**CNC gantry router for sheet work**

**Who needs it and why**
- Sign makers, small joineries and prototype shops that now send out their routing or do it by hand.
- The operator also looks after the machine, with hand tools and parts any dealer stocks.

**What it must do**
- Cut wood, plastics and light aluminium under computer control in three axes.
- Working field at least 900 × 900 mm. Work up to 60 mm high passes under the cutter.
- Cut through 18 mm sheet with the 4 mm shank cutters these shops own, at up to 24,000 rpm.
- Feed at 8 m/min in the plane, against a cutting force of 50 N.
- Cut edges and depths true to 0.5 mm.
- Carry 30 kg of stock.

**Where it works**
- On a level bench 1.8 m wide and 1.6 m deep, counting everything that moves.
- In a dusty room with people at work, for hours at a time. It should be quieter than a hand router.
- Controls lock, keep dust out, and hang on a wall space 500 × 500 mm, at most 250 mm deep.
- Two people lift it into place: at most 65 kg in all.

**Power and safety**
- One 230 V, 16 A socket; at most 1.9 kW.
- Electrical equipment to EN 60204-1: emergency stop, protective earth, and no restart by itself after a stop or a power cut.

**Volume and cost**
- 60 a year.
- Cost matters much: a machine at the lower end of the middle price range.

**Who makes it**
- A small machine workshop.
- No dies or moulds for this product, and no machine that can finish long guideways. Fitters assemble by hand.

## Design

**1. What the brief loads**

The cutter pushes with 50 N, in any direction, at any place in the field. I estimate the column with its spindle at 7 kg, the carriage at 2.5 kg and the gantry at 8 kg. So the cross beam carries 93 N of weight plus 50 N of cut, and the frame carries 17.5 kg that moves.

**2. The gantry moves and the work lies still**

A moving table for 900 mm work needs at least 1,800 mm of length, and the bench has 1,600. A moving gantry needs little more than the field, and 30 kg of stock never has to be accelerated. The price is that cables and hoses must follow two axes.

**3. Guides that come with the frame**

Ground rails need long flat seats, which this workshop can't machine, and dust harms their ball tracks. V-slot aluminium profile brings its own tracks. Acetal wheels, 24 mm across on two sealed 625 bearings, run on it dry. There are 30: fourteen for Y, eight each for X and Z. One row of each axis sits on eccentrics with 0.8 mm throw, which take out the play.

- **Side rails, 20 × 80.** With the carriage at one side, a rail takes 39 + 0.93 × 143 = 172 N. Sag is 172 × 1,280³ / (48 × 69,000 × 335,000) = 0.33 mm. A 20 × 60 profile has about 149,000 mm⁴ and would sag 0.73 mm, more than the whole tolerance. Sideways the rail is far softer. Held only at its ends, it would bend 25 × 1,280³ / (48 × 69,000 × 23,000) = 0.69 mm when the cutter pushes along X, so a steel bracket at mid-length ties each rail to the bed. Half the span bends an eighth as much, 0.09 mm.
- **Cross beam, two 20 × 60 profiles side by side.** Under 143 N at mid-span: 143 × 1,205³ / (48 × 69,000 × 297,000) = 0.25 mm. Two 20 × 40 profiles would give about 0.8 mm.
- **Twelve M4 ties.** Loose, the two profiles have 2 × 18,000 mm⁴ against a sideways push, and 50 N bends them 0.7 mm. Tied as one section they have 2 × (18,000 + 430 × 10²) = 122,000 mm⁴, and bend 0.22 mm. The screw heads bear on the slot's floor, so they don't spread the lips that the wheels run on.

The side rails stand on 40 mm end rails, which leaves room for the lower wheels. The four bed bearers lie on the bench, so the bench carries the stock. The 12 mm plywood spans at most 315 mm between them. Its screw heads lie 1 mm under the surface, out of the cutter's reach.

**4. Belts for the long axes, a screw for the short one**

At 8 m/min a 4 mm lead screw turns at 2,000 rpm, and an 8 mm screw 1.2 m long would whip well below that. A 16 mm ball screw with 10 mm lead would do, but costs more and needs covers against dust. I take steel-cord HTD 3M belts, 15 mm wide, that stand still while the motor climbs along them.

- A 20-tooth pulley moves the axis 60 mm a turn, so 8 m/min is 133 rpm. There a NEMA 23 stepper gives about 1.9 N m: 1.9 / 0.00955 = 199 N. X needs 50 + 9.5 × 2 = 69 N at 2 m/s², plus wheel friction.
- Y has a motor on each side. With one, a cut at the far end would rack the gantry with 50 × 1.1 = 55 N m, held only by wheels 165 mm apart. Two motors, each with its own home switch, also square the gantry.
- Belts are set to 100 N, so that even a short slack run stays tight under these loads. Each end lies in a toothed jaw that a jack screw draws out by up to 4.5 mm. That makes 9 mm a belt, against 3 mm for one tooth of indexing.
- Z lifts 69 N and may push 50 N. With power off only friction holds it, and on a two-start Tr8 × 4 screw by a small margin. I take a single-start Tr8 × 2: half the slope needs half the friction, and 600 rpm still moves Z at 1.2 m/min. Its motor runs on half current, so that a stall pushes with no more than about 1,150 N. That leaves about 0.48 N m at 600 rpm: 2π × 0.3 × 0.48 / 0.002 = 452 N.

**5. Getting the cutter down to the bed**

The whole column travels between two rows of four wheels, with the spindle on its front and the motor on its top. The foot plate stays 7 mm above the collet nut's face, so the nut comes down first. With the cutter 22 mm out, the nut stays 4 mm above an 18 mm sheet.

The spindle is a bought 1.5 kW, 24,000 rpm unit with ER11 collet. Water cools it, because an air-cooled one adds fan noise and blows dust about. Two split clamps hold it.

**6. Cables, hoses and a bonded frame**

Motor, switch and spindle cables and two 6 mm hoses pass a Y chain on the left. Those of X, Z and the spindle go on through an X chain on a brace behind the beam. The spindle's cable lies across the chain from the switch leads. Acetal wheels insulate whatever they carry, so an earth wire runs through the chains to gantry, carriage and column.

**7. Controls that survive the dust**

The steel cabinet measures 310 × 410 × 150 mm. Every plug, switch and filter is in its left wall, so its back lies flat on the wall, on four keyholes. The fan blows in through a filter, so air flows out at the two outlets and the door's gap. Plugs differ in size or poles, so none fits a socket of another kind.

The stop button drops a contactor that feeds both the drivers and the spindle's inverter. The contactor holds itself in, so only the start button brings power back.

**8. How the pieces are made at 60 a year**

- Profiles: sawn, with cores tapped M5 where screws enter their ends. Both beams and the brace are sawn to one stop.
- Flat plates: laser-cut, with fits and threads drilled in a jig. 6 mm aluminium for gantry and carriage, 3 mm steel for corner plates, belt clamps and bent brackets.
- Belt anchors, wheel blocks and spindle clamps: milled from bar or plate.
- Wheels, idlers and spacers: turned.
- Cabinet: 1 mm sheet, cut, folded, welded and powder coated.
- Bought: motors, pulleys, belts, screw and nut, bearings, spindle, chains and electrics.

**9. Order of assembly**

1. Press bearings into wheels and idlers.
2. Load slot nuts; join end rails, bearers and chain track; screw down the bed.
3. Build the carriage with column, screw and Z motor, slide it on the tied beams, add the side plates and the brace.
4. Run the side rails through the gantry's wheels, set them on the end rails, fit the corner plates and the rail brackets.
5. Set the eccentrics.
6. Lay and tension the belts; then fit spindle, chains and cables.
7. Fill the cabinet, set the inverter and the Z driver, hang it up, home and square the axes. Then tape down the waste board and plane it.

**10. Service**

- A 10 mm spanner turns an eccentric; a jack screw tightens a belt.
- Plug, hoses and two clamp bars off, and the spindle lifts out.
- The cabinet may travel standing on the bed, but must come off before cutting.

**11. Check against the brief**

- Field 900 × 900 mm: met. The cutter covers 1,020 × 1,044 mm of bed.
- Work 60 mm high: met, 76 mm under the cutter, or 70 mm over a 6 mm waste board.
- 18 mm sheet: met. The tip just reaches the bed, so a clean through-cut wants a waste board. One of 6 mm MDF comes in the box.
- 4 mm shanks at 24,000 rpm: met. The spindle has a 4 mm collet, and at 400 Hz its two-pole motor turns at 400 × 60 = 24,000 rpm.
- 8 m/min against 50 N: force met by calculation; to be tested in wood, plastics and aluminium.
- True to 0.5 mm: missed at the full 50 N as long as the beam's twist isn't worked out, so the last pass must be a light one. Sideways each side rail bends 0.09 mm between its bracket and its ends. Downward, each rail takes 111 N at mid-field, and beam and rails together sag 0.25 + 0.21 = 0.46 mm, without counting on the brackets; the beam's twist comes on top. The waste board, planed by the machine itself, takes out the weight's share; the twist has still to be worked out, also for a push along Y, which bends the beam 0.22 mm besides. So have the stretch of the belts and the give of the wheels. A full motor step is 0.3 mm, so accuracy relies on microstepping.
- 30 kg of stock: met. Spread over the field it sags the plywood about 0.06 mm.
- Bench: met. 1,381 mm wide, about 1,590 with the cables beside it, and about 1,450 deep at full travel. The Y chain then overhangs the rear by 86 mm.
- Wall space: met as drawn, about 430 mm wide with cables, 420 high with its feet and 182 deep with keys and the door shut. A second contactor of 36 mm and a safety relay of about 23 mm bring the width to about 490 mm, to be measured with the cables plugged in.
- 65 kg: estimated at 55 kg as drawn. A 6 mm waste board adds about 4 kg, which leaves 6 kg for guard, hood and the wider cabinet; to be weighed with all of them.
- 1.9 kW from one 16 A socket: not shown until measured, because the sum passes by only 2% on an assumed loss. If the machine draws more, the inverter's limit must come down. The rated outputs add up to 1,500 + 360 + 24 = 1,884 W, and the losses of supplies and inverter would come on top. So the inverter is set to give at most 1,200 W: even with 15% lost, that draws (1,200 + 384) / 0.85 = 1,864 W.
- Locked controls: met, by a cam lock. Dust and noise: to be tested.
- Upkeep by the operator: keys and spanners are enough. Belts and bearings are stock parts, but the wheels, which wear, are turned for this machine. Stock V-slot wheels must be shown to fit, or the design must change to take them.
- EN 60204-1: missed. The stop works through one contactor, without a monitored second. If it welds shut the stop fails, so a second in series and a safety relay that checks both must go in, in a cabinet about 60 mm wider. Their circuit has still to be worked out: the relay's supply, because the controls run on 12 V and most such relays want 24 V, and its two channels through both stop buttons. The other functions are there; to be tested.
- Cost: not costed. Bought parts and workshop hours at 60 a year must be added up before release.

Trade-offs I accept, except where something must change:

- The taut belt loads a motor shaft with 171 N at 18.5 mm, about twice what such motors are usually rated for. Bending is 32 × 171 × 18.5 / (π × 8³) = 63 MPa, so the motor's bearings are the risk. This stays open: a motor rated for that load must be found, or the shaft must be longer and run in an outer bearing.
- The 20 mm idlers bend the steel cords tighter than belt makers advise. They must grow to the maker's least diameter, or the belt must get finer cords.
- With power off only screw friction holds Z. With a dry nut it is about twice what the slope of the Tr8 × 2 screw needs; to be tested.
- Drivers stand 22 mm apart, and the inverter has 26 mm on one side. Cabinet temperature must be measured over hours of cutting; if it passes what drivers and inverter allow, a stronger fan must go in.
- The stop button is on the cabinet, which must hang within reach. A second one must sit on the machine's front, in series with the first.
- Pump, tank, cutter guard and dust hood aren't included. The spindle can't run without water, so the buyer must be asked who supplies pump and tank. Guard and hood must come with the machine, because people work beside it; without them it isn't fit for such a room. Their shape has still to be worked out: they must come off without tools when the cutter is changed, and clear corner plates and rail brackets at the ends of travel.

To the buyer: the model that follows doesn't have the second contactor, the safety relay and their wider cabinet, the second stop button, the guard or the hood yet. All of them hold up its release, and so do the sums for the beam's twist, the belts' stretch and the wheels' give, the load on the motor shafts, the idlers, the wheels' spares and the cost. The waste board isn't drawn either, but it holds up nothing.

design.py (build123d, millimetres) builds the pieces and their assembly, and ends with product, the parts list, where each made piece names the folder of its shop programs. Part 1 of 3:

FILE: design.py
"""Belt-driven CNC router on V-slot profiles: fixed bed, moving gantry, water-cooled spindle, control cabinet."""
import math
from collections import defaultdict

from build123d import *


# V-slot profile, series 20
CELL = 20
CORE = 4.2                      # tap size of M5
SLOT = [(4.6, 0), (3.1, 1.5), (3.1, 1.8), (5.5, 1.8), (5.5, 3.4), (2.8, 6.1)]   # half width and depth
VOID = [(2.7, 8.2), (2.7, 6.2), (6.1, 2.8)]                                    # a quarter of the room between two cores
END_TAP = 19                    # depth of the threads in the cores

# Holes as drawn; threads stand at their major diameter
HOLE = {"M3": 3, "M4": 4, "M5": 5, "clear 3": 3.4, "clear 4": 4.5, "clear 5": 5.5, "axle": 5.1, "eccentric": 8, "sunk 4": 4.5, "sunk 5": 5.5, "driver": 14}
SINKS = {"sunk 4": 9, "sunk 5": 11.2}                # heads to ISO 10642
SUNK_HEAD = SINKS["sunk 5"]
PLATE = 6                       # aluminium plates
STEEL = 3                       # steel plates and brackets
BEND_R = 3

# Base
FRAME_W, FRAME_L = 1200, 1300
END_H, SIDE_H = 2 * CELL, 4 * CELL
RAIL_X = FRAME_W / 2 - CELL / 2
RAIL_TOP = END_H + SIDE_H
BED_W, BED_T = 1156, 12
BED_TOP = END_H + BED_T
BED_SINK = 1                    # the heads lie under the surface, and the tips stay 1.1 off the slots' floors
BEARER_X = [-500, -165, 165, 500]
BEARER_L = FRAME_L - 2 * CELL
END_PITCH, ROW_PITCH = 200, 160
END_SCREWS = [(END_PITCH * (k - 2.5), y) for y in (CELL / 2, FRAME_L - CELL / 2) for k in range(6)]
ROW_SCREWS = [(x, CELL / 2 + ROW_PITCH * k) for x in BEARER_X for k in range(1, 8)]
CORNER_EAR = 75
CORNER_OUTLINE = [(0, CELL), (0, CORNER_EAR), (-CELL, CORNER_EAR), (-3 * CELL, 43), (-3 * CELL, CELL)]
CORNER_SLOT_HOLES = [(-CELL / 2 - CELL * k, END_H - CELL / 2) for k in range(3)]
CORNER_CORE_HOLES = [(-CELL / 2, END_H + CELL / 2 + CELL * k) for k in range(2)]
ANGLE_LEG, ANGLE_T, ANGLE_W, ANGLE_HOLE = 20, 3, 16, 12
FLAG_FOOT, FLAG_REACH, FLAG_H, FLAG_SCREW, FLAG_HOLE = 25, 32, 20, 9, 17
RAIL_LEG, RAIL_LEG_W, RAIL_HOLE = 26, 40, END_H + 1.5 * CELL - BED_TOP      # brackets at mid-length tie the side rails' second slots to the bed

# Wheels and idlers, each on two 625 bearings
WHEEL_D, WHEEL_W, WHEEL_TREAD = 24, 10.2, 5.3        # the eccentrics press its flanks 0.035 into the V
WHEEL_OFF = 10                  # axle from the face of the profile
BEARING_D, BEARING_W, SHIM = 16, 5, 1
RACE_D, RACE_PLAY = 8.5, 0.01   # the outer ring is drawn with its balls
STACK = 2 * BEARING_W + SHIM
WHEEL_SEAT, METAL_SEAT, RIB_D = 15.94, 15.99, 14     # press fits in acetal and in aluminium; the axle holds each bearing against its rib
LEAD_IN = 0.3
IDLER_D, IDLER_W = 20, 17
SPACER_D, SPACER_BORE, STANDOFF = 8, 5.2, 7
HEX_AF, ECC_H, ECC_THROW, ECC_BOSS_H = 10, STANDOFF - SHIM, 0.8, 2.5
ECC_BOSS = 7.95                 # 7.1 on stock eccentrics, which leaves no wall beside the bore

# NEMA 23 motors. Those of X and Y lie on their plates without spacers, so that the belt runs over the shaft, 18.5 from the flange
MOTOR_W, MOTOR_L, MOTOR_FLANGE, MOTOR_HOLES, PILOT = 57, 82, 5, 47.14, 38.1
SHAFT_D, SHAFT_L, SHAFT_FLAT = 8, 24, 3.5
MOTOR_LEAD = (0, -MOTOR_W / 2 - 8, -MOTOR_L + 7)     # where the cable leaves
PILOT_HOLE = 38.4
MOTOR_SCREWS = [(a * MOTOR_HOLES / 2, b * MOTOR_HOLES / 2) for a in (-1, 1) for b in (-1, 1)]
POST_D, POST_BORE, LONG_POST = 9, 4.3, 44

# Belts: HTD 3M, 15 wide, on 20-tooth pulleys
BELT_W, BELT_PITCH, BELT_BACK, BELT_TOOTH, PITCH_LINE = 15, 3, 1.25, 1.15, 0.38
TOOTH_BASE, TOOTH_TIP = 1.75, 1
TEETH = 20
PULLEY_R = TEETH * BELT_PITCH / 2 / math.pi - PITCH_LINE
PULLEY_HUB, PULLEY_FACE = 7, 16
PULLEY_SET = PULLEY_FACE / 2 + 1 + PULLEY_HUB / 2    # two set screws, from the middle of the teeth
ANCHOR_W, ANCHOR_D, ANCHOR_H, ANCHOR_SEAT, ANCHOR_BORE = 52, 20, 27, 10.5, 9.5
ANCHOR_SCREW, ANCHOR_TAP, ANCHOR_DRILL = 20, 15, 18
SADDLE_W, SADDLE_H = CELL + 0.2, 2
BELT_SQUEEZE = 0.25             # the clamp presses this far into the belt's back, and then seats on the anchor
ANCHOR_TOP = ANCHOR_H + BELT_BACK - BELT_SQUEEZE
# Each end of a belt lies in a toothed jaw, which slides in its anchor under the slackened clamp. A jack screw with a lock nut, in the jaw's nose, draws it outward
# by up to 4.5, and sets the belt to 100 N. The clamp covers six whole teeth, and locks the jaw. Sizes run from the inside of the nose
JAW_T, JAW_REACH, JAW_NOSE, JAW_DROP, JACK_DROP = 5, 24.5, 8.5, 11, 7.2
TAKE_UP = 3                     # as set
GROOVE_W, GROOVE_H = 2, 1.3     # round-bottomed, for HTD 3M teeth
GROOVES = [BELT_PITCH * (k + 0.5) - JAW_REACH for k in range(round((JAW_REACH + JAW_NOSE) / BELT_PITCH))]
CHANNEL_W, CHANNEL_H = BELT_W + 0.4, ANCHOR_TOP - ANCHOR_H + JAW_T      # guides jaw and belt
BELT_PRESS = 0.05               # how far the taut belt gives under an idler
IDLER_RISE = ANCHOR_H + BELT_BACK + IDLER_D / 2 - BELT_PRESS      # over the profile
Y_IDLER, Y_RISE, Y_BELT_TEETH = 36, 58, 467          # 6.5 teeth in mesh
X_IDLER, X_RISE, X_BELT_TEETH = 40, 62, 449          # 6.3 teeth in mesh
X_ANCHOR = 589
OVERRUN = 1                     # from each end of a range to its solid stop

# Gantry; the plate's sizes run from the front face of the beam and from the bench
BEAM_Y, BEAM_Z, BEAM_H = 570, 180, 3 * CELL
BEAM_TOP = BEAM_Z + BEAM_H
GANTRY_IN = RAIL_X + STACK / 2 + STANDOFF
GANTRY_OUT = GANTRY_IN + PLATE
BEAM_L = 2 * GANTRY_IN          # both beams and the brace are sawn against one setting of the stop
BEAM_MID = BEAM_Y + CELL
TIE_END, TIE_PITCH = 450, 160   # twelve screws make one section of the beam's two profiles
BEAM_TIES = [(s * (TIE_END - TIE_PITCH * k), z) for s in (-1, 1) for k in range(3) for z in (-CELL, CELL)]      # from the middle of the beam
TIE_BORE, TIE_SEAT = 7.5, SLOT[-1][1]                # their heads pass the lips, which carry the wheels' tracks, and bear on the slot's floor; 2 N m
BRACE_Y = 87
GANTRY_FRONT, GANTRY_REAR = -85, 120                 # these edges meet the rail anchors, which are the stops of Y
GANTRY_RELIEF = GANTRY_FRONT + 7                     # stays clear of the switch flag
GANTRY_OUTLINE = [(GANTRY_RELIEF, 15), (GANTRY_REAR, 15), (GANTRY_REAR, 205), (75, 255), (-35, 255), (GANTRY_FRONT, 205), (GANTRY_FRONT, 100), (GANTRY_RELIEF, 70)]
GANTRY_EARTH = (55, 215)
Y_MOTOR = (-35, RAIL_TOP + Y_RISE)
Y_TOP_WHEELS = [(-65 + 55 * k, RAIL_TOP + WHEEL_OFF) for k in range(4)]
Y_LOW_WHEELS = [(-65 + 82.5 * k, END_H - WHEEL_OFF) for k in range(3)]
Y_IDLERS = [(Y_MOTOR[0] + s * Y_IDLER, RAIL_TOP + IDLER_RISE) for s in (-1, 1)]
BEAM_CORES = [(CELL * (i + 0.5), BEAM_Z + CELL * (k + 0.5)) for i in range(2) for k in range(3)]
BRACE_CORES = [(BRACE_Y + s * CELL / 2, BEAM_Z + CELL / 2) for s in (-1, 1)]
Y_STOPS = (ANCHOR_D - GANTRY_FRONT - BEAM_Y, FRAME_L - ANCHOR_D - GANTRY_REAR - BEAM_Y)
Y_RANGE = (Y_STOPS[0] + OVERRUN, Y_STOPS[1] - OVERRUN)

# Home switches, inductive: they trip at 4 from their targets, and are still 1 away when the axis lies on its stop
SENSOR_L, SENSOR_W, SENSOR_H, SENSOR_HOLES, SENSOR_GAP = 28, 12, 10, (14, 24), 1
Y_SENSOR = (FLAG_FOOT + SENSOR_GAP - Y_STOPS[0] - BEAM_Y, END_H + CELL / 2)

# Drag chains, 18 x 37 inside
LINK_PITCH, LINK_H, LINK_W, LINK_ROOM, LINK_BAR, LINK_PIN, LINK_HORN = 35, 26, 50, 37, 4, 7, 7.5
CHAIN_R = 75                    # as the chain lies; it closes to R55, which the right end of X needs
LINK_TURN, LINK_BACK = 37, 4    # degrees into the bend, and play against it
END_SCREW, END_MOUTH, END_COMB = 35, 45, 10          # from the pin of an end link, and the teeth beyond it
BRACKET_W, BRACKET_LEG, BRACKET_SHELF, BRACKET_DROP, BRACKET_SCREW = 44, 30, 72, 19, 12
CHAIN_OFF = 47.5                # middle of the chain from the back of its bracket
X_LINKS, X_CHAIN_START = 21, 0
Y_LINKS, Y_CHAIN_START, Y_BRACKET = 22, 770, 98
Y_CHAIN_X = -GANTRY_OUT - CHAIN_OFF
CHAIN_RISE = 2 * CHAIN_R        # from the track to the bracket's shelf
TRACK_L, STRAP_H = 700, 18
STRAP_SLOT_HOLES = [-FRAME_W / 2 + CELL / 2 + CELL * k - Y_CHAIN_X for k in range(2)]
TRACK_CORES = [-CELL / 2, CELL / 2]
UNION_X, UNION_D = [-38, -60], 12                    # bulkhead unions M12 x 1 for the coolant
STAY_REACH = BEARER_X[0] - CELL / 2 - Y_CHAIN_X      # the union plate ties the track's front end to the first bearer
STAY_L, STAY_FOOT, STAY_SCREW = STAY_REACH - UNION_X[-1] + 12, 30, 21
STAY_NOTCH = (60, 120, 8)       # from, to and depth: the gantry plate and its low wheels pass over it
STAY_HOLES = [(STAY_REACH - x, HOLE["clear 5"]) for x in TRACK_CORES] + [(STAY_REACH - x, UNION_D + 0.4) for x in UNION_X]

# Carriage; the plates' sizes run from its middle and from the bench
CAR_X = 162
CAR_HALF, CAR_LOW = 68, 156
X_REACH = X_ANCHOR - ANCHOR_D / 2 - CAR_HALF         # the rear plate's edges meet the beam anchors, which are the stops of X
X_STOPS = (-X_REACH - CAR_X, X_REACH - CAR_X)
X_RANGE = (X_STOPS[0] + OVERRUN, X_STOPS[1] - OVERRUN)
FRONT_Y = BEAM_Y + CELL / 2 - STACK / 2 - STANDOFF   # inner faces of the two plates
REAR_Y = BEAM_Y + 1.5 * CELL + STACK / 2 + STANDOFF
BELT_Y = BEAM_MID + CELL / 2    # over the rear profile, as near to its motor as the Y belts
FRONT_HALF_OUTLINE = [(CAR_HALF, CAR_LOW), (CAR_HALF, 284), (50, 300)]
REAR_HALF_OUTLINE = [(CAR_HALF, CAR_LOW), (CAR_HALF, 284), (30, 343)]
X_AXLE = 55
X_TOP_WHEELS = [(s * X_AXLE, BEAM_TOP + WHEEL_OFF) for s in (-1, 1)]
X_LOW_WHEELS = [(s * X_AXLE, BEAM_Z - WHEEL_OFF) for s in (-1, 1)]
X_MOTOR = (0, BEAM_TOP + X_RISE)
X_IDLERS = [(s * X_IDLER, BEAM_TOP + IDLER_RISE) for s in (-1, 1)]
MID_SPACER = CELL - STACK
X_SHELF = BEAM_Z + CELL + CHAIN_RISE
X_SENSOR = (SENSOR_GAP - CAR_HALF, 263)              # behind the rear plate; it sees the left beam anchor
CAR_EARTH = (-42, 298)

# Z axis
COL_W, COL_L, COL_Z = 3 * CELL, 307, 148            # the foot plate, with sunk screws, stays 7 above the collet nut's face
COL_TOP = COL_Z + COL_L
BLOCK_W, BLOCK_T, BLOCK_L, BLOCK_Z = 19, 25, 128, 228
BLOCK_PITCH, BLOCK_WEB, BLOCK_LEG = 34, 9, 12        # a web on three legs; between them a spanner reaches the axles' nuts from the side
Z_STOP = BLOCK_Z - BLOCK_L / 2                       # the foot plate's ears meet the wheel blocks here
BLOCK_X = COL_W / 2 + WHEEL_OFF
BLOCK_AXLES = [BLOCK_PITCH * (k - 1.5) for k in range(4)]
BLOCK_SCREWS = [BLOCK_PITCH * (k - 1) for k in range(3)]
COL_Y = FRONT_Y - PLATE - BLOCK_T - STANDOFF - STACK / 2
COL_CORES = [CELL * (k - 1) for k in range(3)]
SCREW_OFF, SCREW_D, SCREW_LEAD, SCREW_L = 21.5, 8, 2, 334   # Tr8 x 2 behind the column
SCREW_Y, SCREW_Z = COL_Y + SCREW_OFF, COL_Z - PLATE + 1
NUT_W, NUT_T, NUT_H, NUT_HOLES, NUT_Z = 34, 12, 33, 10, 245
PACKER_T, PACKER_H = FRONT_Y - PLATE - SCREW_Y - NUT_T / 2, 20
THRUST_D, THRUST_W = 22, 7      # a 608 bearing in each end plate; C0 is 1370 N, and a stall loads it like 575
THRUST_SEAT, SEAT_DEPTH, SEAT_HOLE = THRUST_D - 0.01, 4, 18
COLLAR_D, COLLAR_L, COLLAR_NOSE, COLLAR_BORE = 18, 9, 11, 8.02
COLLAR_SCREWS, SCREW_FLAT, FLAT_L = (30, 150), 2.75, 7           # two M5 set screws at these angles bear on flats in the screw's core
COLLAR_IN = THRUST_W - SEAT_DEPTH + SHIM + COLLAR_L / 2          # the set screws, from the column's ends
TOP_HALF_OUTLINE = [(35, -12), (41, 11), (41, 29), (9, 63)]
FOOT_HALF_OUTLINE = [(29.5, -11), (29.5, 4), (38, 12), (38, 26), (16, 36.5)]
COLUMN_EARTH = (-20, 36)
POST_R = MOTOR_HOLES / math.sqrt(2)                         # the Z motor stands cornerwise on three posts
Z_POSTS = [(-POST_R, SCREW_OFF), (POST_R, SCREW_OFF), (0, SCREW_OFF + POST_R)]
Z_MOTOR = COL_TOP + PLATE + LONG_POST
COUPLING_D, COUPLING_L, COUPLING_HUB, COUPLING_Z = 25, 30, 10, COL_TOP + PLATE + 5
Z_SENSOR = (-20, Z_STOP + SENSOR_GAP)                # it sees the foot plate

# Spindle and its clamps
SPINDLE_D, SPINDLE_Z, SPINDLE_L, SPINDLE_CAP = 80, 165, 163, 29
SPINDLE_OFF = 59                # axis from the face of the column
SPINDLE_Y = COL_Y - CELL / 2 - SPINDLE_OFF
NOSE_L = 30                     # to the face of the ER11 nut
CUTTER_D, CUTTER_L, CUTTER_OUT, FLUTE_L = 4, 45, 22, 20      # it goes through 18 mm sheet
Z_RANGE = (BED_TOP - SPINDLE_Z + NOSE_L + CUTTER_OUT, Z_STOP - COL_Z - OVERRUN)      # from the cutter on the bed
COLLET_L, COLLET_BORE = 18, CUTTER_D - 0.04           # ER11
COLLET_CONE = [(5.5, 4.5), (3.6, COLLET_L)]
FITTINGS = [(-17, 22), (17, 22)]
INLET_D, INLET_H, INLET_BORE, INLET_DEPTH = 17, 14, 13, 9    # the H17 inlet of such spindles; its coupler fits none of the GX16 sockets
PINS, PIN_D, PIN_R, PIN_L, EARTH_PIN_L = 4, 2, 3.5, 6, 8     # the earth pin leads
CLAMP_W, CLAMP_T, CLAMP_FRONT, CLAMP_SPLIT, CLAMP_GAP = 104, 15, 48, 30, 1
CLAMP_Z = [213, 313]
CLAMP_BORE = SPINDLE_D + 0.04
CLAMP_SCREW, CLAMP_TAP, CLAMP_DRILL, CLAMP_RELIEF = 43, 15.5, 18, 5
CLAMP_HANGERS = [(s * CELL, SPINDLE_OFF - ANGLE_HOLE) for s in (-1, 1)]

# Cabinet; x along its front, y toward its back, z up, from its lower left front corner
CAB_W, CAB_D, CAB_H, CAB_T, CAB_R = 310, 150, 410, 1, 1
CAB_FOOT, CAB_FOOT_IN = 10, (50, 13)
CAB_AT, CAB_TURN = (-462, 106, BED_TOP + CAB_FOOT), 42
CAB_BAND, DOOR_GAP, DOOR_D = 22, 1.5, 14
DOOR_IN = CAB_BAND + DOOR_GAP
DOOR_W, DOOR_H = CAB_W - 2 * DOOR_IN, CAB_H - 2 * DOOR_IN
RELIEF, SEAM = 1, 0.2           # at the corners of a folded tray
PIVOT_IN, PIVOT_HOLE = 7, 5.3
PIVOT = (CAB_W - DOOR_IN - PIVOT_IN, PIVOT_IN)
DOOR_PLAY = 0.5                 # at each post, and on each side of the stops
HINGE_POST, HINGE_AF, HINGE_HOLE = DOOR_IN - CAB_T - DOOR_PLAY, 2 * (PIVOT_IN - CAB_T), 6      # a flat of the post lies on the front frame
LOCK_AT, LOCK_D, LOCK_FLATS, LOCK_PLAY = (44, CAB_H / 2), 19, 16, 0.15
LOCK_L = 24                     # from the door's face to the tongue
STOP_OUTLINE = [(CAB_T, CAB_T), (21, CAB_T), (21, DOOR_D + DOOR_PLAY), (28, DOOR_D + DOOR_PLAY), (28, LOCK_L - DOOR_PLAY), (CAB_T, LOCK_L - DOOR_PLAY)]
STOP_Z = [45, CAB_H / 2, CAB_H - 45]
SOCKET_D = 16                   # GX16
SOCKETS = [(y, 369 - 38 * k) for y, rows in ((45, 6), (75, 5)) for k in range(rows)]
SOCKET_KINDS = ["Motor"] * 4 + ["Spindle", "Pump"] + ["Switch"] * 4 + ["USB"]      # GX16 of 4, 2 and 3 poles, and H17 for the spindle, so that no plug fits the wrong socket
SOCKET_SIZES = [INLET_D if kind == "Spindle" else SOCKET_D for kind in SOCKET_KINDS]
PLUGS = [(kind, p) for kind, p in zip(SOCKET_KINDS, SOCKETS) if kind not in ("Pump", "USB")]
BUTTON_D = 22
BUTTONS = {"Stop button": (98, 170), "Start button": (50, 126), "Main switch": (98, 126)}      # in the left wall
# The fan blows in through a filter, so air leaves by the door's gap and two filtered outlets, and dust stays out
FAN_AT, FAN_W, FAN_T, FAN_HOLES = (72, 52), 80, 25, 71.5
OUTLETS, OUTLET_W, OUTLET_HOLES = [(116, 368), (116, 302)], 60, 50
FILTER_T, FILTER_RIM, MAT_T = 8, 3, 5
FAN_SCREWS, OUTLET_SCREWS = ([(y + a * pitch / 2, z + b * pitch / 2) for y, z in middles for a in (-1, 1) for b in (-1, 1)] for middles, pitch in (([FAN_AT], FAN_HOLES), (OUTLETS, OUTLET_HOLES)))
MAINS_D, GLAND_BORE = 8.2, 10                        # H05VV-F 3G1.5 is 7.4 to 9.4 across
GLAND_AT, ELBOW_R, EARTH_AT = (131, 126), 25, (133, 172)     # in the left wall, so that the back lies flat on a wall
# In use the cabinet hangs on four 5 mm wall screws; the lower two are tightened through the mounting plate
KEYHOLES, KEYHOLE_EYE, KEYHOLE_L = [(x, z) for z in (150, 360) for x in (60, CAB_W - 60)], 11.5, 12
DOOR_STUD, STUD_FLANGE = (250, 130), 1               # earth stud inside the door
LUG_T, LUG_L, LUG_BARREL = 1, 16, 4
SUPPLY_PLATE_SCREWS, SMALL_SUPPLY_SCREWS = [(49, 64), (49, 136), (97, 37), (112, 43)], [(89, 382), (130, 382)]      # in the right wall
BIG_SUPPLY, SMALL_SUPPLY = (30, (30, 145), (30, 245)), (28, (48, 138), (340, 400))     # thickness, y and z spans
BIG_SUPPLY_SCREWS = [(sum(BIG_SUPPLY[1]) / 2 + a * 25, sum(BIG_SUPPLY[2]) / 2 + b * 75) for a in (-1, 1) for b in (-1, 1)]      # the stock 150 x 50 of a 215 x 115 case
SUPPLY_PLATE = ((36, 126), (26, 226))                # y and z spans of the plate between this supply and the wall
SUPPLY_STEP, SUPPLY_STRIP = 14, 12                   # the recess for a supply's terminals
# The mounting plate and what it carries. The drivers stand 22 apart; the inverter has 26 and 47 at its sides and 90 above
PANEL_X, PANEL_Z, PANEL_T = (34, 268), (24, 386), 4
CLINCH_D, CLINCH_L = 7.1, 8     # self-clinching standoffs M4 in the back wall
PANEL_Y = CAB_D - CLINCH_L - PANEL_T
PANEL_SCREWS = [(x, z) for x in (42, 260) for z in (32, 170, 378)]
DRIVERS, DRIVER_SIZE, DRIVER_HOLES = [(66 + 56 * k, 326) for k in range(4)], (34, 76, 118), 56
INVERTER_AT, INVERTER_SIZE, INVERTER_HOLES = (192, 104), (68, 112, 146), 68
BOARD_AT, BOARD_W, BOARD_H, BOARD_T, BOARD_POST = (104, 221), 130, 80, 1.6, 8
BOARD_HOLES = [(a * (BOARD_W / 2 - 5), b * (BOARD_H / 2 - 5)) for a in (-1, 1) for b in (-1, 1)]
BOARD_PLUGS = {"drivers": [(-42 + 20 * k, 33) for k in range(4)], "sensors": [(-44 + 15 * k, -33) for k in range(4)],
               "inverter": (42, 33), "buttons": (16, -33), "contactor": (29, -22), "pump": (29, -12), "fan": (30, -33), "supply": (44, -33), "usb": (-BOARD_W / 2, 0)}
DIN_AT, DIN_L, DIN_HOLES = (91, 70), 90, 36
BREAKER_X, CONTACTOR_X, TERMINAL_X = 59, 88, 120

# Holes of the flat plates: place and kind
GANTRY_HOLES = ([(p, "axle") for p in Y_TOP_WHEELS + Y_IDLERS] + [((y + ECC_THROW, z), "eccentric") for y, z in Y_LOW_WHEELS] + [(GANTRY_EARTH, "M5")]
                + [(p, "clear 5") for p in BEAM_CORES + BRACE_CORES] + [((Y_MOTOR[0] + a, Y_MOTOR[1] + b), "M4") for a, b in MOTOR_SCREWS]
                + [((Y_BRACKET + s * BRACKET_SCREW, CELL + CHAIN_RISE - BRACKET_DROP), "M4") for s in (-1, 1)]
                + [((Y_SENSOR[0] + d, Y_SENSOR[1]), "M3") for d in SENSOR_HOLES])
X_AXLE_HOLES = [(p, "axle") for p in X_TOP_WHEELS] + [((x - math.copysign(ECC_THROW, x), z), "eccentric") for x, z in X_LOW_WHEELS]
FRONT_HOLES = (X_AXLE_HOLES + [((s * BLOCK_X, BLOCK_Z + z), "M5") for s in (-1, 1) for z in BLOCK_SCREWS]
               + [((s * NUT_HOLES, NUT_Z), "sunk 5") for s in (-1, 1)] + [((Z_SENSOR[0], Z_SENSOR[1] + d), "M3") for d in SENSOR_HOLES])
REAR_HOLES = (X_AXLE_HOLES + [(p, "axle") for p in X_IDLERS] + [((a, X_MOTOR[1] + b), "M4") for a, b in MOTOR_SCREWS]
              + [((X_SENSOR[0] + d, X_SENSOR[1]), "M3") for d in SENSOR_HOLES] + [(CAR_EARTH, "M5")]
              + [((s * BRACKET_SCREW, X_SHELF - BRACKET_DROP), "M4") for s in (-1, 1)]
              + [((s * NUT_HOLES, NUT_Z), "clear 5") for s in (-1, 1)])      # the last two let a key through to the lead nut's screws
FOOT_HOLES = [((x, 0), "sunk 5") for x in COL_CORES]
TOP_HOLES = [((x, 0), "clear 5") for x in COL_CORES] + [(p, "M4") for p in Z_POSTS] + [(COLUMN_EARTH, "M5")]
SUPPLY_HOLES = [((z, y), "M4") for y, z in SUPPLY_PLATE_SCREWS] + [((z, y), "sunk 4") for y, z in BIG_SUPPLY_SCREWS]
PANEL_HOLES = ([(p, "clear 4") for p in PANEL_SCREWS] + [((x, z + KEYHOLE_L), "driver") for x, z in KEYHOLES[:2]]
               + [((x, z + s * DRIVER_HOLES), "M4") for x, z in DRIVERS for s in (-1, 1)]
               + [((INVERTER_AT[0], INVERTER_AT[1] + s * INVERTER_HOLES), "M4") for s in (-1, 1)]
               + [((DIN_AT[0] + s * DIN_HOLES, DIN_AT[1]), "M4") for s in (-1, 1)]
               + [((BOARD_AT[0] + a, BOARD_AT[1] + b), "M3") for a, b in BOARD_HOLES])

X, Y, Z = Vector(1, 0, 0), Vector(0, 1, 0), Vector(0, 0, 1)
UP = (Align.CENTER, Align.CENTER, Align.MIN)
DOWN = (Align.CENTER, Align.CENTER, Align.MAX)
CORNER = (Align.MIN, Align.MIN, Align.MIN)


# ---------------------------------------------------------------- pieces that are made

def both_halves(half):
    return half + [(-x, y) for x, y in half[::-1]]


def cores(cells):
    return [CELL * (k - (cells - 1) / 2) for k in range(cells)]


def profile_section(cells):
    """V-slot, 20 wide in x and a number of cells high in y."""
    groove = both_halves([(SLOT[0][0] + 1, -1)] + SLOT[1:])
    void = both_halves([(b, -a) for a, b in VOID[::-1]] + [(b, a) for a, b in VOID])
    with BuildSketch() as section:
        RectangleRounded(CELL, CELL * cells, 1.5)
        for s in (1, -1):
            Polygon(*[(s * u, s * (CELL * cells / 2 - d)) for u, d in groove], align=None, mode=Mode.SUBTRACT)
            with Locations(*[(0, y) for y in cores(cells)]):
                Polygon(*[(s * (CELL / 2 - d), -s * u) for u, d in groove], align=None, mode=Mode.SUBTRACT)
        with Locations(*[(0, y) for y in cores(cells)]):
            Circle(CORE / 2, mode=Mode.SUBTRACT)
        with Locations(*[(0, y + CELL / 2) for y in cores(cells)[:-1]]):
            Polygon(*void, align=None, mode=Mode.SUBTRACT)
    return section.sketch


def profile(cells, length, tapped=0):
    """A sawn length along z; the lowest cores are tapped M5 at both ends."""
    with BuildPart() as rail:
        extrude(profile_section(cells), length)
        for y in cores(cells)[:tapped]:
            with Locations((0, y, END_TAP / 2), (0, y, length - END_TAP / 2)):
                Cylinder(HOLE["M5"] / 2, END_TAP, mode=Mode.SUBTRACT)
    return rail.part


def make_side_rail():
    return profile(4, FRAME_L, 3)


def make_end_rail():
    return profile(2, FRAME_W)


def make_bed_bearer():
    return profile(2, BEARER_L)


def make_rear_beam():
    return profile(3, BEAM_L, 3)


def make_front_beam():
    with BuildPart() as beam:
        add(make_rear_beam())
        with Locations(*[Location((-CELL / 2, z, BEAM_L / 2 + x), (0, -90, 0)) for x, z in BEAM_TIES]):
            CounterBoreHole(HOLE["clear 4"] / 2, TIE_BORE / 2, TIE_SEAT, CELL)
    return beam.part


def make_brace():
    return profile(2, BEAM_L, 2)


def make_chain_track():
    return profile(2, TRACK_L, 2)


def make_column():
    return profile(3, COL_L, 3)


def make_bed():
    with BuildPart() as bed:
        with Locations((0, FRAME_L / 2)):
            Box(BED_W, FRAME_L, BED_T, align=UP)
        with Locations(*[(x, y, BED_T) for x, y in END_SCREWS + ROW_SCREWS]):
            CounterSinkHole(HOLE["clear 5"] / 2, SUNK_HEAD / 2 + BED_SINK, BED_T, 90)
        with Locations(*[(s * (RAIL_X - CELL / 2 - RAIL_HOLE), FRAME_L / 2, BED_T) for s in (-1, 1)]):
            Hole(HOLE["clear 5"] / 2)
    return bed.part


def plate_sketch(outline, radius, holes=(), pilot=None):
    with BuildSketch() as plate:
        Polygon(*outline, align=None)
        fillet(plate.vertices(), radius)
        for place, kind in holes:
            with Locations(place):
                Circle(HOLE[kind] / 2, mode=Mode.SUBTRACT)
        if pilot:
            with Locations(pilot):
                Circle(PILOT_HOLE / 2, mode=Mode.SUBTRACT)
    return plate.sketch


def sinks(holes, z=0):
    """The places of the countersinks in a plate's underside."""
    return [Location((*place, z), (180, 0, 0)) for place, kind in holes if kind in SINKS]


def rectangle(xs, ys):
    return [(xs[0], ys[0]), (xs[1], ys[0]), (xs[1], ys[1]), (xs[0], ys[1])]


def strip(x0, x1, height):
    return rectangle((x0, x1), (-height / 2, height / 2))


def make_corner_plate():
    with BuildPart() as plate:
        with BuildSketch() as outline:
            Polygon(*CORNER_OUTLINE, align=None)
            fillet(outline.vertices().sort_by(Axis.Y)[:3], 2)
            with Locations((-CELL / 2, CORNER_EAR)):
                Circle(CELL / 2)
            with Locations(*CORNER_SLOT_HOLES, *CORNER_CORE_HOLES):
                Circle(HOLE["clear 5"] / 2, mode=Mode.SUBTRACT)
        extrude(amount=STEEL)
    return plate.part


def make_track_strap():
    holes = [((x, 0), "clear 5") for x in TRACK_CORES + STRAP_SLOT_HOLES]
    with BuildPart() as strap:
        extrude(plate_sketch(strip(-CELL, STRAP_SLOT_HOLES[-1] + CELL / 2, STRAP_H), 2, holes), STEEL, dir=Z)
    return strap.part


def make_belt_clamp():
    holes = [((s * ANCHOR_SCREW, 0), "clear 5") for s in (-1, 1)]
    with BuildPart() as clamp:
        extrude(plate_sketch(strip(-ANCHOR_W / 2, ANCHOR_W / 2, ANCHOR_D), 2, holes), STEEL, dir=Z)
    return clamp.part


def bent_section(along_x, along_y):
    """Two legs of steel plate with their outer faces on the axes."""
    with BuildSketch() as section:
        Polygon((0, 0), (along_x, 0), (along_x, STEEL), (STEEL, STEEL), (STEEL, along_y), (0, along_y), align=None)
        fillet(section.vertices().sort_by_distance((STEEL, STEEL, 0))[0], BEND_R)
        fillet(section.vertices().sort_by_distance((0, 0, 0))[0], BEND_R + STEEL)
    return section.sketch


def make_union_plate():
    start, end, depth = STAY_NOTCH
    with BuildPart() as plate:
        extrude(bent_section(STAY_L, STAY_FOOT), CELL / 2, both=True)
        with Locations((start, 0, CELL / 2 - depth)):
            Box(end - start, STEEL, depth, align=CORNER, mode=Mode.SUBTRACT)
        for x, size in STAY_HOLES:
            with Locations(Location((x, 0, 0), (90, 0, 0))):
                Cylinder(size / 2, 2 * STEEL, mode=Mode.SUBTRACT)
        with Locations(Location((0, STAY_SCREW, 0), (0, 90, 0))):
            Cylinder(HOLE["clear 5"] / 2, 2 * STEEL, mode=Mode.SUBTRACT)
    return plate.part


def make_switch_flag():
    with BuildPart() as flag:
        extrude(bent_section(FLAG_REACH, FLAG_FOOT), FLAG_H / 2, both=True)
        with Locations(Location((0, FLAG_FOOT - FLAG_SCREW, 0), (0, 90, 0)), Location((FLAG_HOLE, 0, 0), (90, 0, 0))):
            Cylinder(HOLE["clear 5"] / 2, 2 * STEEL, mode=Mode.SUBTRACT)
    return flag.part


def make_rail_bracket():
    with BuildPart() as bracket:
        extrude(bent_section(RAIL_LEG, RAIL_LEG), RAIL_LEG_W / 2, both=True)
        with Locations(Location((0, RAIL_HOLE, 0), (0, 90, 0)), Location((RAIL_HOLE, 0, 0), (90, 0, 0))):
            Cylinder(HOLE["clear 5"] / 2, 2 * STEEL, mode=Mode.SUBTRACT)
    return bracket.part


def make_chain_bracket():
    with BuildPart() as bracket:
        extrude(bent_section(BRACKET_SHELF, BRACKET_LEG), BRACKET_W / 2, both=True)
        with Locations(*[Location((0, BRACKET_DROP, s * BRACKET_SCREW), (0, 90, 0)) for s in (-1, 1)]):
            Cylinder(HOLE["clear 4"] / 2, 2 * STEEL, mode=Mode.SUBTRACT)
        with Locations(*[Location((CHAIN_OFF + x, 0, 0), (90, 0, 0)) for x in TRACK_CORES]):
            Cylinder(HOLE["clear 5"] / 2, 2 * STEEL, mode=Mode.SUBTRACT)
    return bracket.part


def make_angle_bracket():
    with BuildPart() as angle:
        with BuildSketch():
            Rectangle(ANGLE_LEG, ANGLE_T, align=CORNER[:2])
            Rectangle(ANGLE_T, ANGLE_LEG, align=CORNER[:2])
        extrude(amount=ANGLE_W / 2, both=True)
        with Locations(Location((0, ANGLE_HOLE, 0), (0, 90, 0)), Location((ANGLE_HOLE, 0, 0), (90, 0, 0))):
            Cylinder(HOLE["clear 5"] / 2, 2 * ANGLE_T, mode=Mode.SUBTRACT)
    return angle.part


def make_gantry_plate():
    with BuildPart() as plate:
        extrude(plate_sketch(GANTRY_OUTLINE, 8, GANTRY_HOLES, Y_MOTOR), PLATE, dir=Z)
    return plate.part


def make_front_plate():
    with BuildPart() as plate:
        extrude(plate_sketch(both_halves(FRONT_HALF_OUTLINE), 8, FRONT_HOLES), PLATE, dir=Z)
        with Locations(*sinks(FRONT_HOLES)):
            CounterSinkHole(HOLE["sunk 5"] / 2, SUNK_HEAD / 2, PLATE, 90)
    return plate.part


def make_rear_plate():
    with BuildPart() as plate:
        extrude(plate_sketch(both_halves(REAR_HALF_OUTLINE), 8, REAR_HOLES, X_MOTOR), PLATE, dir=Z)
    return plate.part


def end_plate(half_outline, holes, flip):
    """An end plate of the column with the seat of a 608 bearing in its face z = 0; flip = -1 puts it under that face."""
    with BuildPart() as plate:
        extrude(plate_sketch(both_halves(half_outline), 4, holes), PLATE, dir=Z * flip)
        with Locations(Location((0, SCREW_OFF, 0), (90 + 90 * flip, 0, 0))):
            CounterBoreHole(SEAT_HOLE / 2, THRUST_SEAT / 2, SEAT_DEPTH, PLATE)
            CounterSinkHole(SEAT_HOLE / 2, THRUST_SEAT / 2 + LEAD_IN, PLATE, 90)
    return plate.part


def make_top_plate():
    return end_plate(TOP_HALF_OUTLINE, TOP_HOLES, 1)


def make_foot_plate():
    with BuildPart() as plate:
        add(end_plate(FOOT_HALF_OUTLINE, FOOT_HOLES, -1))
        with Locations(*sinks(FOOT_HOLES, -PLATE)):
            CounterSinkHole(HOLE["sunk 5"] / 2, SUNK_HEAD / 2, PLATE, 90)
    return plate.part


def blind_tapped(size, thread, drilled):
    """What drill and tap take out under z = 0, with the point of a 140 degree drill."""
    r = (size - {3: 0.5, 4: 0.7, 5: 0.8}[size]) / 2
    return turned([(0, 0), (size / 2, 0), (size / 2, -thread), (r, -thread), (r, -drilled), (0, -drilled - r * math.tan(math.radians(20)))])


def wheel_block(kind, shift):
    """Carries four Z wheels on its face z = 0. Its legs stand on the front plate, and it is screwed on through them, between the wheels."""
    with BuildPart() as block:
        Box(BLOCK_W, BLOCK_L, BLOCK_WEB, align=DOWN)
        with Locations(*[(0, y) for y in BLOCK_SCREWS]):
            Box(BLOCK_W, BLOCK_LEG, BLOCK_T, align=DOWN)
            Hole(HOLE["clear 5"] / 2)
        with Locations(*[(0, y + shift) for y in BLOCK_AXLES]):
            Hole(HOLE[kind] / 2)
    return block.part


def make_wheel_block():
    return wheel_block("axle", 0)


def make_eccentric_block():
    return wheel_block("eccentric", ECC_THROW)


def make_nut_packer():
    with BuildPart() as packer:
        Box(NUT_W, PACKER_H, PACKER_T, align=DOWN)
        with Locations((-NUT_HOLES, 0), (NUT_HOLES, 0)):
            Hole(HOLE["clear 5"] / 2)
    return packer.part


def clamp_sketch(keep):
    """The spindle clamp about the spindle's axis: 1 is the body behind the split, -1 the bar in front of it."""
    half = [(CLAMP_W / 2, -CLAMP_FRONT), (CLAMP_W / 2, SPINDLE_OFF - CLAMP_RELIEF), (COL_W / 2 + CLAMP_RELIEF, SPINDLE_OFF - CLAMP_RELIEF), (COL_W / 2, SPINDLE_OFF)]
    with BuildSketch() as ring:
        Polygon(*both_halves(half), align=None)
        fillet(ring.vertices().filter_by(lambda v: abs(v.X) > CLAMP_W / 2 - 1), 4)
        fillet(ring.vertices().filter_by(lambda v: abs(abs(v.X) - COL_W / 2 - CLAMP_RELIEF) < 0.01), 8)
        Circle(CLAMP_BORE / 2, mode=Mode.SUBTRACT)
        with Locations((0, -CLAMP_SPLIT + keep * (CLAMP_GAP / 2 + CLAMP_W))):
            Rectangle(2 * CLAMP_W, 2 * CLAMP_W, mode=Mode.INTERSECT)
        fillet(ring.vertices().filter_by(lambda v: abs(math.hypot(v.X, v.Y) - CLAMP_BORE / 2) < 0.01 and v.Y < -1), 0.8)
    return ring.sketch


def make_spindle_clamp():
    tapped = blind_tapped(5, CLAMP_TAP, CLAMP_DRILL)
    with BuildPart() as clamp:
        extrude(clamp_sketch(1), CLAMP_T, dir=Z)
        with Locations((0, 0, CLAMP_T)):
            Cone(CLAMP_BORE / 2 - 1, CLAMP_BORE / 2 + LEAD_IN, 1 + LEAD_IN, align=DOWN, mode=Mode.SUBTRACT)
        with Locations(*[(x, y, CLAMP_T) for x, y in CLAMP_HANGERS]):
            Hole(HOLE["M5"] / 2)
        with Locations(*[Location((s * CLAMP_SCREW, CLAMP_GAP / 2 - CLAMP_SPLIT, CLAMP_T / 2), (90, 0, 0)) for s in (-1, 1)]):
            add(tapped, mode=Mode.SUBTRACT)
    return clamp.part


def make_clamp_bar():
    with BuildPart() as bar:
        extrude(clamp_sketch(-1), CLAMP_T, dir=Z)
        with Locations(*[Location((s * CLAMP_SCREW, -CLAMP_FRONT, CLAMP_T / 2), (90, 0, 0)) for s in (-1, 1)]):
            Hole(HOLE["clear 5"] / 2)
    return bar.part


def anchor(lips):
    """A belt anchor on the profile's face z = 0, with lips that reach down the profile's sides; the jaw slides along y in its channel."""
    tapped = blind_tapped(5, ANCHOR_TAP, ANCHOR_DRILL)
    with BuildPart() as block:
        Box(ANCHOR_W, ANCHOR_D, ANCHOR_TOP, align=UP)
        with Locations(*[(s * (ANCHOR_W + SADDLE_W) / 4, 0) for s in lips]):
            Box((ANCHOR_W - SADDLE_W) / 2, ANCHOR_D, SADDLE_H, align=DOWN)
        with Locations((0, 0, ANCHOR_TOP)):
            Box(CHANNEL_W, ANCHOR_D, CHANNEL_H, align=DOWN, mode=Mode.SUBTRACT)
            CounterBoreHole(HOLE["clear 5"] / 2, ANCHOR_BORE / 2, ANCHOR_TOP - ANCHOR_SEAT, ANCHOR_TOP)
        with Locations((-ANCHOR_SCREW, 0, ANCHOR_TOP), (ANCHOR_SCREW, 0, ANCHOR_TOP)):
            add(tapped, mode=Mode.SUBTRACT)
    return block.part


def make_rail_anchor():
    return anchor((-1, 1))


def make_beam_anchor():
    return anchor((-1,))


def make_belt_jaw():
    """The belt lies along y on its top z = 0; the nose hangs down outside the anchor, and takes the jack screw."""
    with BuildPart() as jaw:
        with BuildSketch(Plane.YZ):
            Polygon((-JAW_REACH, 0), (-JAW_REACH, -JAW_T), (0, -JAW_T), (0, -JAW_DROP), (JAW_NOSE, -JAW_DROP), (JAW_NOSE, 0), align=None)
            with Locations(*[(y, 0) for y in GROOVES]):
                SlotOverall(2 * GROOVE_H, GROOVE_W, 90, mode=Mode.SUBTRACT)
        extrude(amount=BELT_W / 2, both=True)
        with Locations(Location((0, 0, -JACK_DROP), (-90, 0, 0))):
            Cylinder(HOLE["M4"] / 2, JAW_NOSE, align=UP, mode=Mode.SUBTRACT)
    return jaw.part


def turned(outline):
    """A round piece from its half section (radius, z)."""
    with BuildPart() as piece:
        with BuildSketch(Plane.XZ):
            Polygon(*outline, align=None)
        revolve(axis=Axis.Z)
    return piece.part


def roller(tread, seat):
    """Two bearing seats with a rib between them, inside half a tread that runs from the face to the middle."""
    face = tread[0][1]
    half = [(RIB_D / 2, SHIM / 2), (seat / 2, SHIM / 2), (seat / 2, face - LEAD_IN), (seat / 2 + LEAD_IN, face)] + tread
    return turned(half + [(r, -z) for r, z in half[::-1]])


def make_wheel():
    return roller([(WHEEL_D / 2 - (WHEEL_W - WHEEL_TREAD) / 2, WHEEL_W / 2), (WHEEL_D / 2, WHEEL_TREAD / 2)], WHEEL_SEAT)


def make_idler():
    return roller([(IDLER_D / 2 - LEAD_IN, IDLER_W / 2), (IDLER_D / 2, IDLER_W / 2 - LEAD_IN)], METAL_SEAT)


def tube(bore, outside, length):
    with BuildPart() as piece:
        Cylinder(outside / 2, length, align=UP)
        Cylinder(bore / 2, length, align=UP, mode=Mode.SUBTRACT)
    return piece.part


def make_wheel_spacer():
    return tube(SPACER_BORE, SPACER_D, STANDOFF)


def make_middle_spacer():
    return tube(SPACER_BORE, SPACER_D, MID_SPACER)


def make_long_post():
    return tube(POST_BORE, POST_D, LONG_POST)


def make_eccentric():
    """The boss turns in the plate; the bore lies off its axis toward -x."""
    with BuildPart() as spacer:
        with BuildSketch():
            RegularPolygon(HEX_AF / 2, 6, major_radius=False)
        extrude(amount=ECC_H)
        Cylinder(ECC_BOSS / 2, ECC_BOSS_H, align=DOWN)
        chamfer(spacer.edges().group_by(Axis.Z)[0], LEAD_IN)
        with Locations((-ECC_THROW, 0, ECC_H)):
            Hole(HOLE["axle"] / 2)
    return spacer.part


def make_lock_collar():
    """Its nose at z = 0 bears on the inner ring of a 608 bearing."""
    with BuildPart() as collar:
        Cylinder(COLLAR_NOSE / 2, SHIM, align=UP)
        with Locations((0, 0, SHIM)):
            Cylinder(COLLAR_D / 2, COLLAR_L, align=UP)
        chamfer(collar.edges().group_by(Axis.Z)[-1], LEAD_IN)
        with Locations((0, 0, SHIM + COLLAR_L)):
            CounterSinkHole(COLLAR_BORE / 2, COLLAR_BORE / 2 + LEAD_IN, SHIM + COLLAR_L, 90)
        with Locations(*[Location((0, 0, SHIM + COLLAR_L / 2), angle) * Rot(0, 90, 0) for angle in COLLAR_SCREWS]):
            Cylinder(HOLE["M5"] / 2, COLLAR_D, align=UP, mode=Mode.SUBTRACT)
    return collar.part


def make_hinge_post():
    with BuildPart() as post:
        with BuildSketch():
            RegularPolygon(HINGE_AF / 2, 6, major_radius=False)
            Circle(HOLE["M5"] / 2, mode=Mode.SUBTRACT)
        extrude(amount=HINGE_POST)
    return post.part


def tray(width, height, depth):
    """A sheet with four edges folded up from z = 0, centred on the z axis; its corners are relieved, and are welded on the shell."""
    fold = CAB_T + CAB_R
    with BuildPart() as box:
        with BuildSketch():
            Rectangle(width - 2 * fold, height - 2 * (fold + RELIEF))
            Rectangle(width - 2 * (fold + RELIEF), height - 2 * fold)
        extrude(amount=CAB_T)
        for plane, across, along in ((Plane.XZ, width, height), (Plane.YZ, height, width)):
            with BuildSketch(plane):
                with Locations((0, depth)):
                    RectangleRounded(across, 2 * depth, fold)
                    RectangleRounded(across - 2 * CAB_T, 2 * (depth - CAB_T), CAB_R, mode=Mode.SUBTRACT)
                Rectangle(across, 2 * depth, mode=Mode.INTERSECT)
            extrude(amount=along / 2 - fold - RELIEF, both=True)
            with BuildSketch(plane):
                with Locations(*[(s * (across - CAB_T) / 2, (depth + fold + RELIEF) / 2) for s in (-1, 1)]):
                    Rectangle(CAB_T, depth - fold - RELIEF)
            extrude(amount=along / 2 - CAB_T - SEAM, both=True)
    return box.part


# Holes of the cabinet's walls: (across, up, diameter)
LEFT_HOLES = ([(*p, d + 0.2) for p, d in zip(SOCKETS + [GLAND_AT], SOCKET_SIZES + [SOCKET_D])] + [(*p, BUTTON_D + 0.3) for p in BUTTONS.values()]
              + [(*p, HOLE["clear 4"]) for p in FAN_SCREWS + OUTLET_SCREWS]
              + [(*FAN_AT, FAN_W - 2 * FILTER_RIM), (*EARTH_AT, HOLE["clear 5"])] + [(*p, OUTLET_W - 2 * FILTER_RIM) for p in OUTLETS])
RIGHT_HOLES = [(*p, HOLE["clear 4"]) for p in SUPPLY_PLATE_SCREWS + SMALL_SUPPLY_SCREWS]
BACK_HOLES = [(*p, CLINCH_D) for p in PANEL_SCREWS]


def keyhole():
    """About the eye that passes the screw's head; the slot rises from it."""
    with BuildSketch() as opening:
        Circle(KEYHOLE_EYE / 2)
        with Locations((0, KEYHOLE_L / 2)):
            SlotCenterToCenter(KEYHOLE_L, HOLE["clear 5"], 90)
        fillet(opening.vertices().filter_by(lambda v: 0 < v.Y < KEYHOLE_L / 2), 1)
    return opening.sketch


def make_cabinet_shell():
    folded, hanger = Plane((CAB_W / 2, CAB_D, CAB_H / 2), X, -Y) * tray(CAB_W, CAB_H, CAB_D - CAB_T), keyhole()
    walls = ((Plane.YZ, LEFT_HOLES, []), (Plane.YZ.offset(CAB_W - CAB_T), RIGHT_HOLES, []), (Plane.XZ.offset(-CAB_D), BACK_HOLES, KEYHOLES))
    with BuildPart() as shell:
        add(folded)
        for plane, holes, hangers in walls:
            with BuildSketch(plane):
                for a, b, d in holes:
                    with Locations((a, b)):
                        Circle(d / 2)
                for place in hangers:
                    with Locations(place):
                        add(hanger)
            extrude(amount=CAB_T, mode=Mode.SUBTRACT)
        with Locations((*PIVOT, CAB_H)):
            Hole(HINGE_HOLE / 2)
    return shell.part


def make_cabinet_front():
    with BuildPart() as front:
        with BuildSketch():
            RectangleRounded(CAB_W, CAB_H, 1)
            RectangleRounded(CAB_W - 2 * CAB_BAND, CAB_H - 2 * CAB_BAND, 1, mode=Mode.SUBTRACT)
        extrude(amount=CAB_T)
    return front.part


def lock_section(play):
    with BuildSketch() as section:
        Circle(LOCK_D / 2 + play)
        Rectangle(LOCK_FLATS + 2 * play, 2 * LOCK_D, mode=Mode.INTERSECT)
    return section.sketch


def make_door():
    """Its face is z = 0, seen from inside: x to the right."""
    with BuildPart() as door:
        add(tray(DOOR_W, DOOR_H, DOOR_D))
        extrude(Pos(CAB_W / 2 - LOCK_AT[0], 0) * lock_section(LOCK_PLAY), CAB_T, dir=Z, mode=Mode.SUBTRACT)
        with Locations(Location((PIVOT_IN - DOOR_W / 2, 0, PIVOT_IN), (90, 0, 0))):
            Cylinder(PIVOT_HOLE / 2, DOOR_H, mode=Mode.SUBTRACT)
    return door.part


def make_door_stop():
    with BuildPart() as stop:
        with BuildSketch():
            Polygon(*STOP_OUTLINE, align=None)
        extrude(amount=STEEL)
    return stop.part


def make_mounting_plate():
    with BuildPart() as panel:
        extrude(plate_sketch(rectangle(PANEL_X, PANEL_Z), 3, PANEL_HOLES), PANEL_T, dir=Z)
    return panel.part


def make_supply_plate():
    """Carries the motor supply; its face z = 0 lies on the right wall, with x upward."""
    with BuildPart() as plate:
        extrude(plate_sketch(rectangle(*SUPPLY_PLATE[::-1]), 3, SUPPLY_HOLES), PLATE, dir=Z)
        with Locations(*sinks(SUPPLY_HOLES)):
            CounterSinkHole(HOLE["sunk 4"] / 2, SINKS["sunk 4"] / 2, PLATE, 90)
    return plate.part


def make_controller_board():
    with BuildPart() as board:
        with BuildSketch():
            Rectangle(BOARD_W, BOARD_H)
            with Locations(*BOARD_HOLES):
                Circle(1.6, mode=Mode.SUBTRACT)
        extrude(amount=BOARD_T)
    return board.part


# ---------------------------------------------------------------- pieces that are bought

def make_screw(standard, d, length):
    """ISO4762 cap, ISO7380 button, ISO10642 countersunk or ISO4026 set screw, with its hexagon socket."""
    r, tip = d / 2, [(0, -length), (0.38 * d, -length), (d / 2, 0.12 * d - length)]
    if standard == "ISO4762":
        head, key = {3: (2.75, 2.5), 4: (3.5, 3), 5: (4.25, 4)}[d]
        top, outline = d, [(r, 0), (head, 0), (head, 0.9 * d), (head - 0.1 * d, d)]
    elif standard == "ISO7380":
        top, key, outline = 0.55 * d, d - 2 if d > 4 else 2.5, [(r, 0), (0.95 * d, 0), (0.95 * d, 0.08 * d), (0.75 * d, 0.34 * d), (0.4 * d, 0.55 * d)]
    elif standard == "ISO10642":
        head = SINKS[f"sunk {d}"] / 2
        top, key, outline = 0, {4: 2.5, 5: 3}[d], [(r, r - head), (head, 0)]
    else:
        top, key, outline = 0, r, [(r, 0)]
    with BuildPart() as screw:
        add(turned(tip + outline + [(0, top)]))
        with BuildSketch(Plane.XY.offset(top)):
            RegularPolygon(key / 2, 6, major_radius=False)
        extrude(amount=-0.42 * d, mode=Mode.SUBTRACT)
    return screw.part


def make_nut(d, flats, height, collar=0):
    """A hexagon nut on z = 0; a lock nut has a collar with its nylon ring."""
    corner, cut = flats / math.sqrt(3), 0.06 * flats
    crown = [(flats * 0.47, height), (flats * 0.4, height + collar), (d / 2, height + collar)] if collar else [(d / 2, height)]
    with BuildPart() as nut:
        add(turned([(d / 2, 0), (flats / 2 - 0.01, 0), (corner + 0.01, cut), (corner + 0.01, height - cut), (flats / 2 - 0.01, height)] + crown))
        with BuildSketch():
            RegularPolygon(flats / 2, 6, major_radius=False)
        extrude(amount=height + collar, mode=Mode.INTERSECT)
    return nut.part


def make_flange_nut():
    """DIN 6926 M5: flange, hexagon, and the collar with its nylon ring."""
    with BuildPart() as nut:
        Cylinder(5.9, 1, align=UP)
        with BuildSketch():
            RegularPolygon(4, 6, major_radius=False)
        extrude(amount=5.5)
        Cylinder(3.7, 7.1, align=UP)
        Hole(HOLE["M5"] / 2)
    return nut.part


def make_slot_nut(size):
    """Slides along x in the slot under the face z = 0; a sprung ball on the slot's floor keeps it where it is put."""
    with BuildPart() as nut:
        with BuildSketch(Plane.YZ):
            Polygon(*both_halves([(2.8, -5.5), (5, -3.3), (5, -SLOT[2][1]), (2.95, -SLOT[2][1]), (2.95, -0.8)]), align=None)
        extrude(amount=5, both=True)
        with Locations((3.8, 0, 0.9 - SLOT[-1][1])):
            Sphere(0.88)
        Hole(HOLE[size] / 2)
    return nut.part

def make_motor():
    """The stepper's case on its mounting face z = 0: flange, laminated stack with eight poles, end caps."""
    with BuildPart() as motor:
        with BuildSketch():
            RectangleRounded(MOTOR_W, MOTOR_W, 4)
        extrude(amount=-MOTOR_L)
        with BuildSketch(Plane.XY.offset(-MOTOR_FLANGE)):
            with GridLocations(MOTOR_W, MOTOR_W, 2, 2):
                RectangleRounded(20, 20, 5)
        extrude(amount=-MOTOR_L, mode=Mode.SUBTRACT)
        with BuildSketch(Plane.XY.offset(-12), Plane.XY.offset(14 - MOTOR_L)):
            Rectangle(MOTOR_W, MOTOR_W)
            Rectangle(MOTOR_W - 0.6, MOTOR_W - 0.6, mode=Mode.SUBTRACT)
        extrude(amount=-0.5, mode=Mode.SUBTRACT)
        Cylinder(PILOT / 2, 1.6, align=UP)
        with Locations(MOTOR_LEAD):
            Box(11, 9, 9, align=(Align.CENTER, Align.MIN, Align.CENTER))
        with BuildSketch(Plane.XY.offset(-13)):
            Circle(17)
            with PolarLocations(20, 8, 22.5):
                Rectangle(8, 3)
        extrude(amount=28 - MOTOR_L, mode=Mode.SUBTRACT)
        with Locations((0, 0, 2)):
            Hole(SHAFT_D / 2 + 0.05, MOTOR_L - 2)
        with Locations(*MOTOR_SCREWS):
            Hole(2.5, MOTOR_FLANGE)
    return motor.part


def make_motor_rotor():
    with BuildPart() as rotor:
        with Locations((0, 0, SHAFT_L)):
            Cylinder(SHAFT_D / 2, SHAFT_L + MOTOR_L - 5, align=DOWN)
        chamfer(rotor.edges().group_by(Axis.Z)[-1], 0.4)
        with Locations(*[(0, 0, -22.5 - 17.5 * k) for k in range(3)]):
            Cylinder(16.8, 16.5)
        with Locations((SHAFT_FLAT, -SHAFT_D / 2, 3)):
            Box(SHAFT_D, SHAFT_D, SHAFT_L, align=CORNER, mode=Mode.SUBTRACT)
    return rotor.part


def make_pulley():
    """The middle of its teeth is z = 0; the hub lies toward the motor, below."""
    low = -PULLEY_FACE / 2 - 1
    with BuildPart() as pulley:
        with BuildSketch():
            Circle(PULLEY_R)
            with PolarLocations(PULLEY_R - 0.35, TEETH):
                Circle(0.98, mode=Mode.SUBTRACT)
        extrude(amount=PULLEY_FACE / 2, both=True)
        with Locations((0, 0, low), (0, 0, PULLEY_FACE / 2)):
            Cylinder(12.5, 1, align=UP)
        with Locations((0, 0, low)):
            Cylinder(9, PULLEY_HUB, align=DOWN)
        Hole(SHAFT_D / 2 + 0.01)
        with Locations(Location((0, 0, -PULLEY_SET), (0, 90, 0)), Location((0, 0, -PULLEY_SET), (-90, 0, 0))):
            Cylinder(HOLE["M4"] / 2, 10, align=UP, mode=Mode.SUBTRACT)
    return pulley.part


BELT_TOOTH_OUTLINE = [(-TOOTH_BASE / 2, 0), (-TOOTH_TIP / 2, -BELT_TOOTH), (TOOTH_TIP / 2, -BELT_TOOTH), (TOOTH_BASE / 2, 0)]


def make_belt(teeth):
    """The stretched run of an open belt along x, teeth down."""
    half = teeth * BELT_PITCH / 2
    low = [(BELT_PITCH * (k + 0.5) - half + x, z) for k in range(teeth) for x, z in BELT_TOOTH_OUTLINE]
    outline = Face(Wire.make_polygon([(x, 0, z) for x, z in [(-half, 0), *low, (half, 0), (half, BELT_BACK), (-half, BELT_BACK)]]))
    with BuildPart() as belt:
        extrude(Pos(0, -BELT_W / 2, 0) * outline, BELT_W, dir=Y, clean=False)
    return belt.part


def make_belt_loop(span, rise):
    """The bight of the same belt, under two idlers and over the pulley. It travels along the belt with the motor, so it is drawn as a piece of its own"""
    idler, pulley, land = IDLER_D / 2 + BELT_BACK, rise - ANCHOR_H, IDLER_D / 2 + BELT_BACK
    apart = math.hypot(span, pulley - idler)
    slope = math.atan2(pulley - idler, span) + math.asin((land + PULLEY_R) / apart)
    sin, cos, wrap = math.sin(slope), math.cos(slope), (PULLEY_R + PITCH_LINE) * slope
    straight = math.sqrt(apart ** 2 - (land + PULLEY_R) ** 2)
    teeth = []
    for k in range(int((wrap + straight) / BELT_PITCH) + 1):
        turn, run = min(k * BELT_PITCH / wrap, 1) * slope, max(k * BELT_PITCH - wrap, 0)
        x, z = PULLEY_R * math.sin(turn) + run * cos, pulley + PULLEY_R * math.cos(turn) - run * sin
        teeth += [Location((s * x, z), -s * math.degrees(turn)) for s in ((1, -1) if k else (1,))]
    with BuildPart() as loop:
        with BuildSketch(Plane.XZ):
            with BuildLine():
                for off in (0, BELT_BACK):
                    top, low = ((PULLEY_R + off) * sin, pulley + (PULLEY_R + off) * cos), (span - (land - off) * sin, idler - (land - off) * cos)
                    RadiusArc((0, pulley + PULLEY_R + off), top, PULLEY_R + off)
                    Line(top, low)
                    RadiusArc(low, (span, off), off - land)
                Line((span, 0), (span, BELT_BACK))
                mirror(about=Plane.YZ)
            make_face()
            with Locations(*teeth):
                Polygon((-TOOTH_BASE / 2, 0.3), *BELT_TOOTH_OUTLINE, (TOOTH_BASE / 2, 0.3), align=None)
            with Locations((0, BELT_BACK + 0.02)):
                Rectangle(2 * span - 5, 2 * rise, align=(Align.CENTER, Align.MIN), mode=Mode.INTERSECT)
        extrude(amount=BELT_W / 2, both=True)
    return loop.part
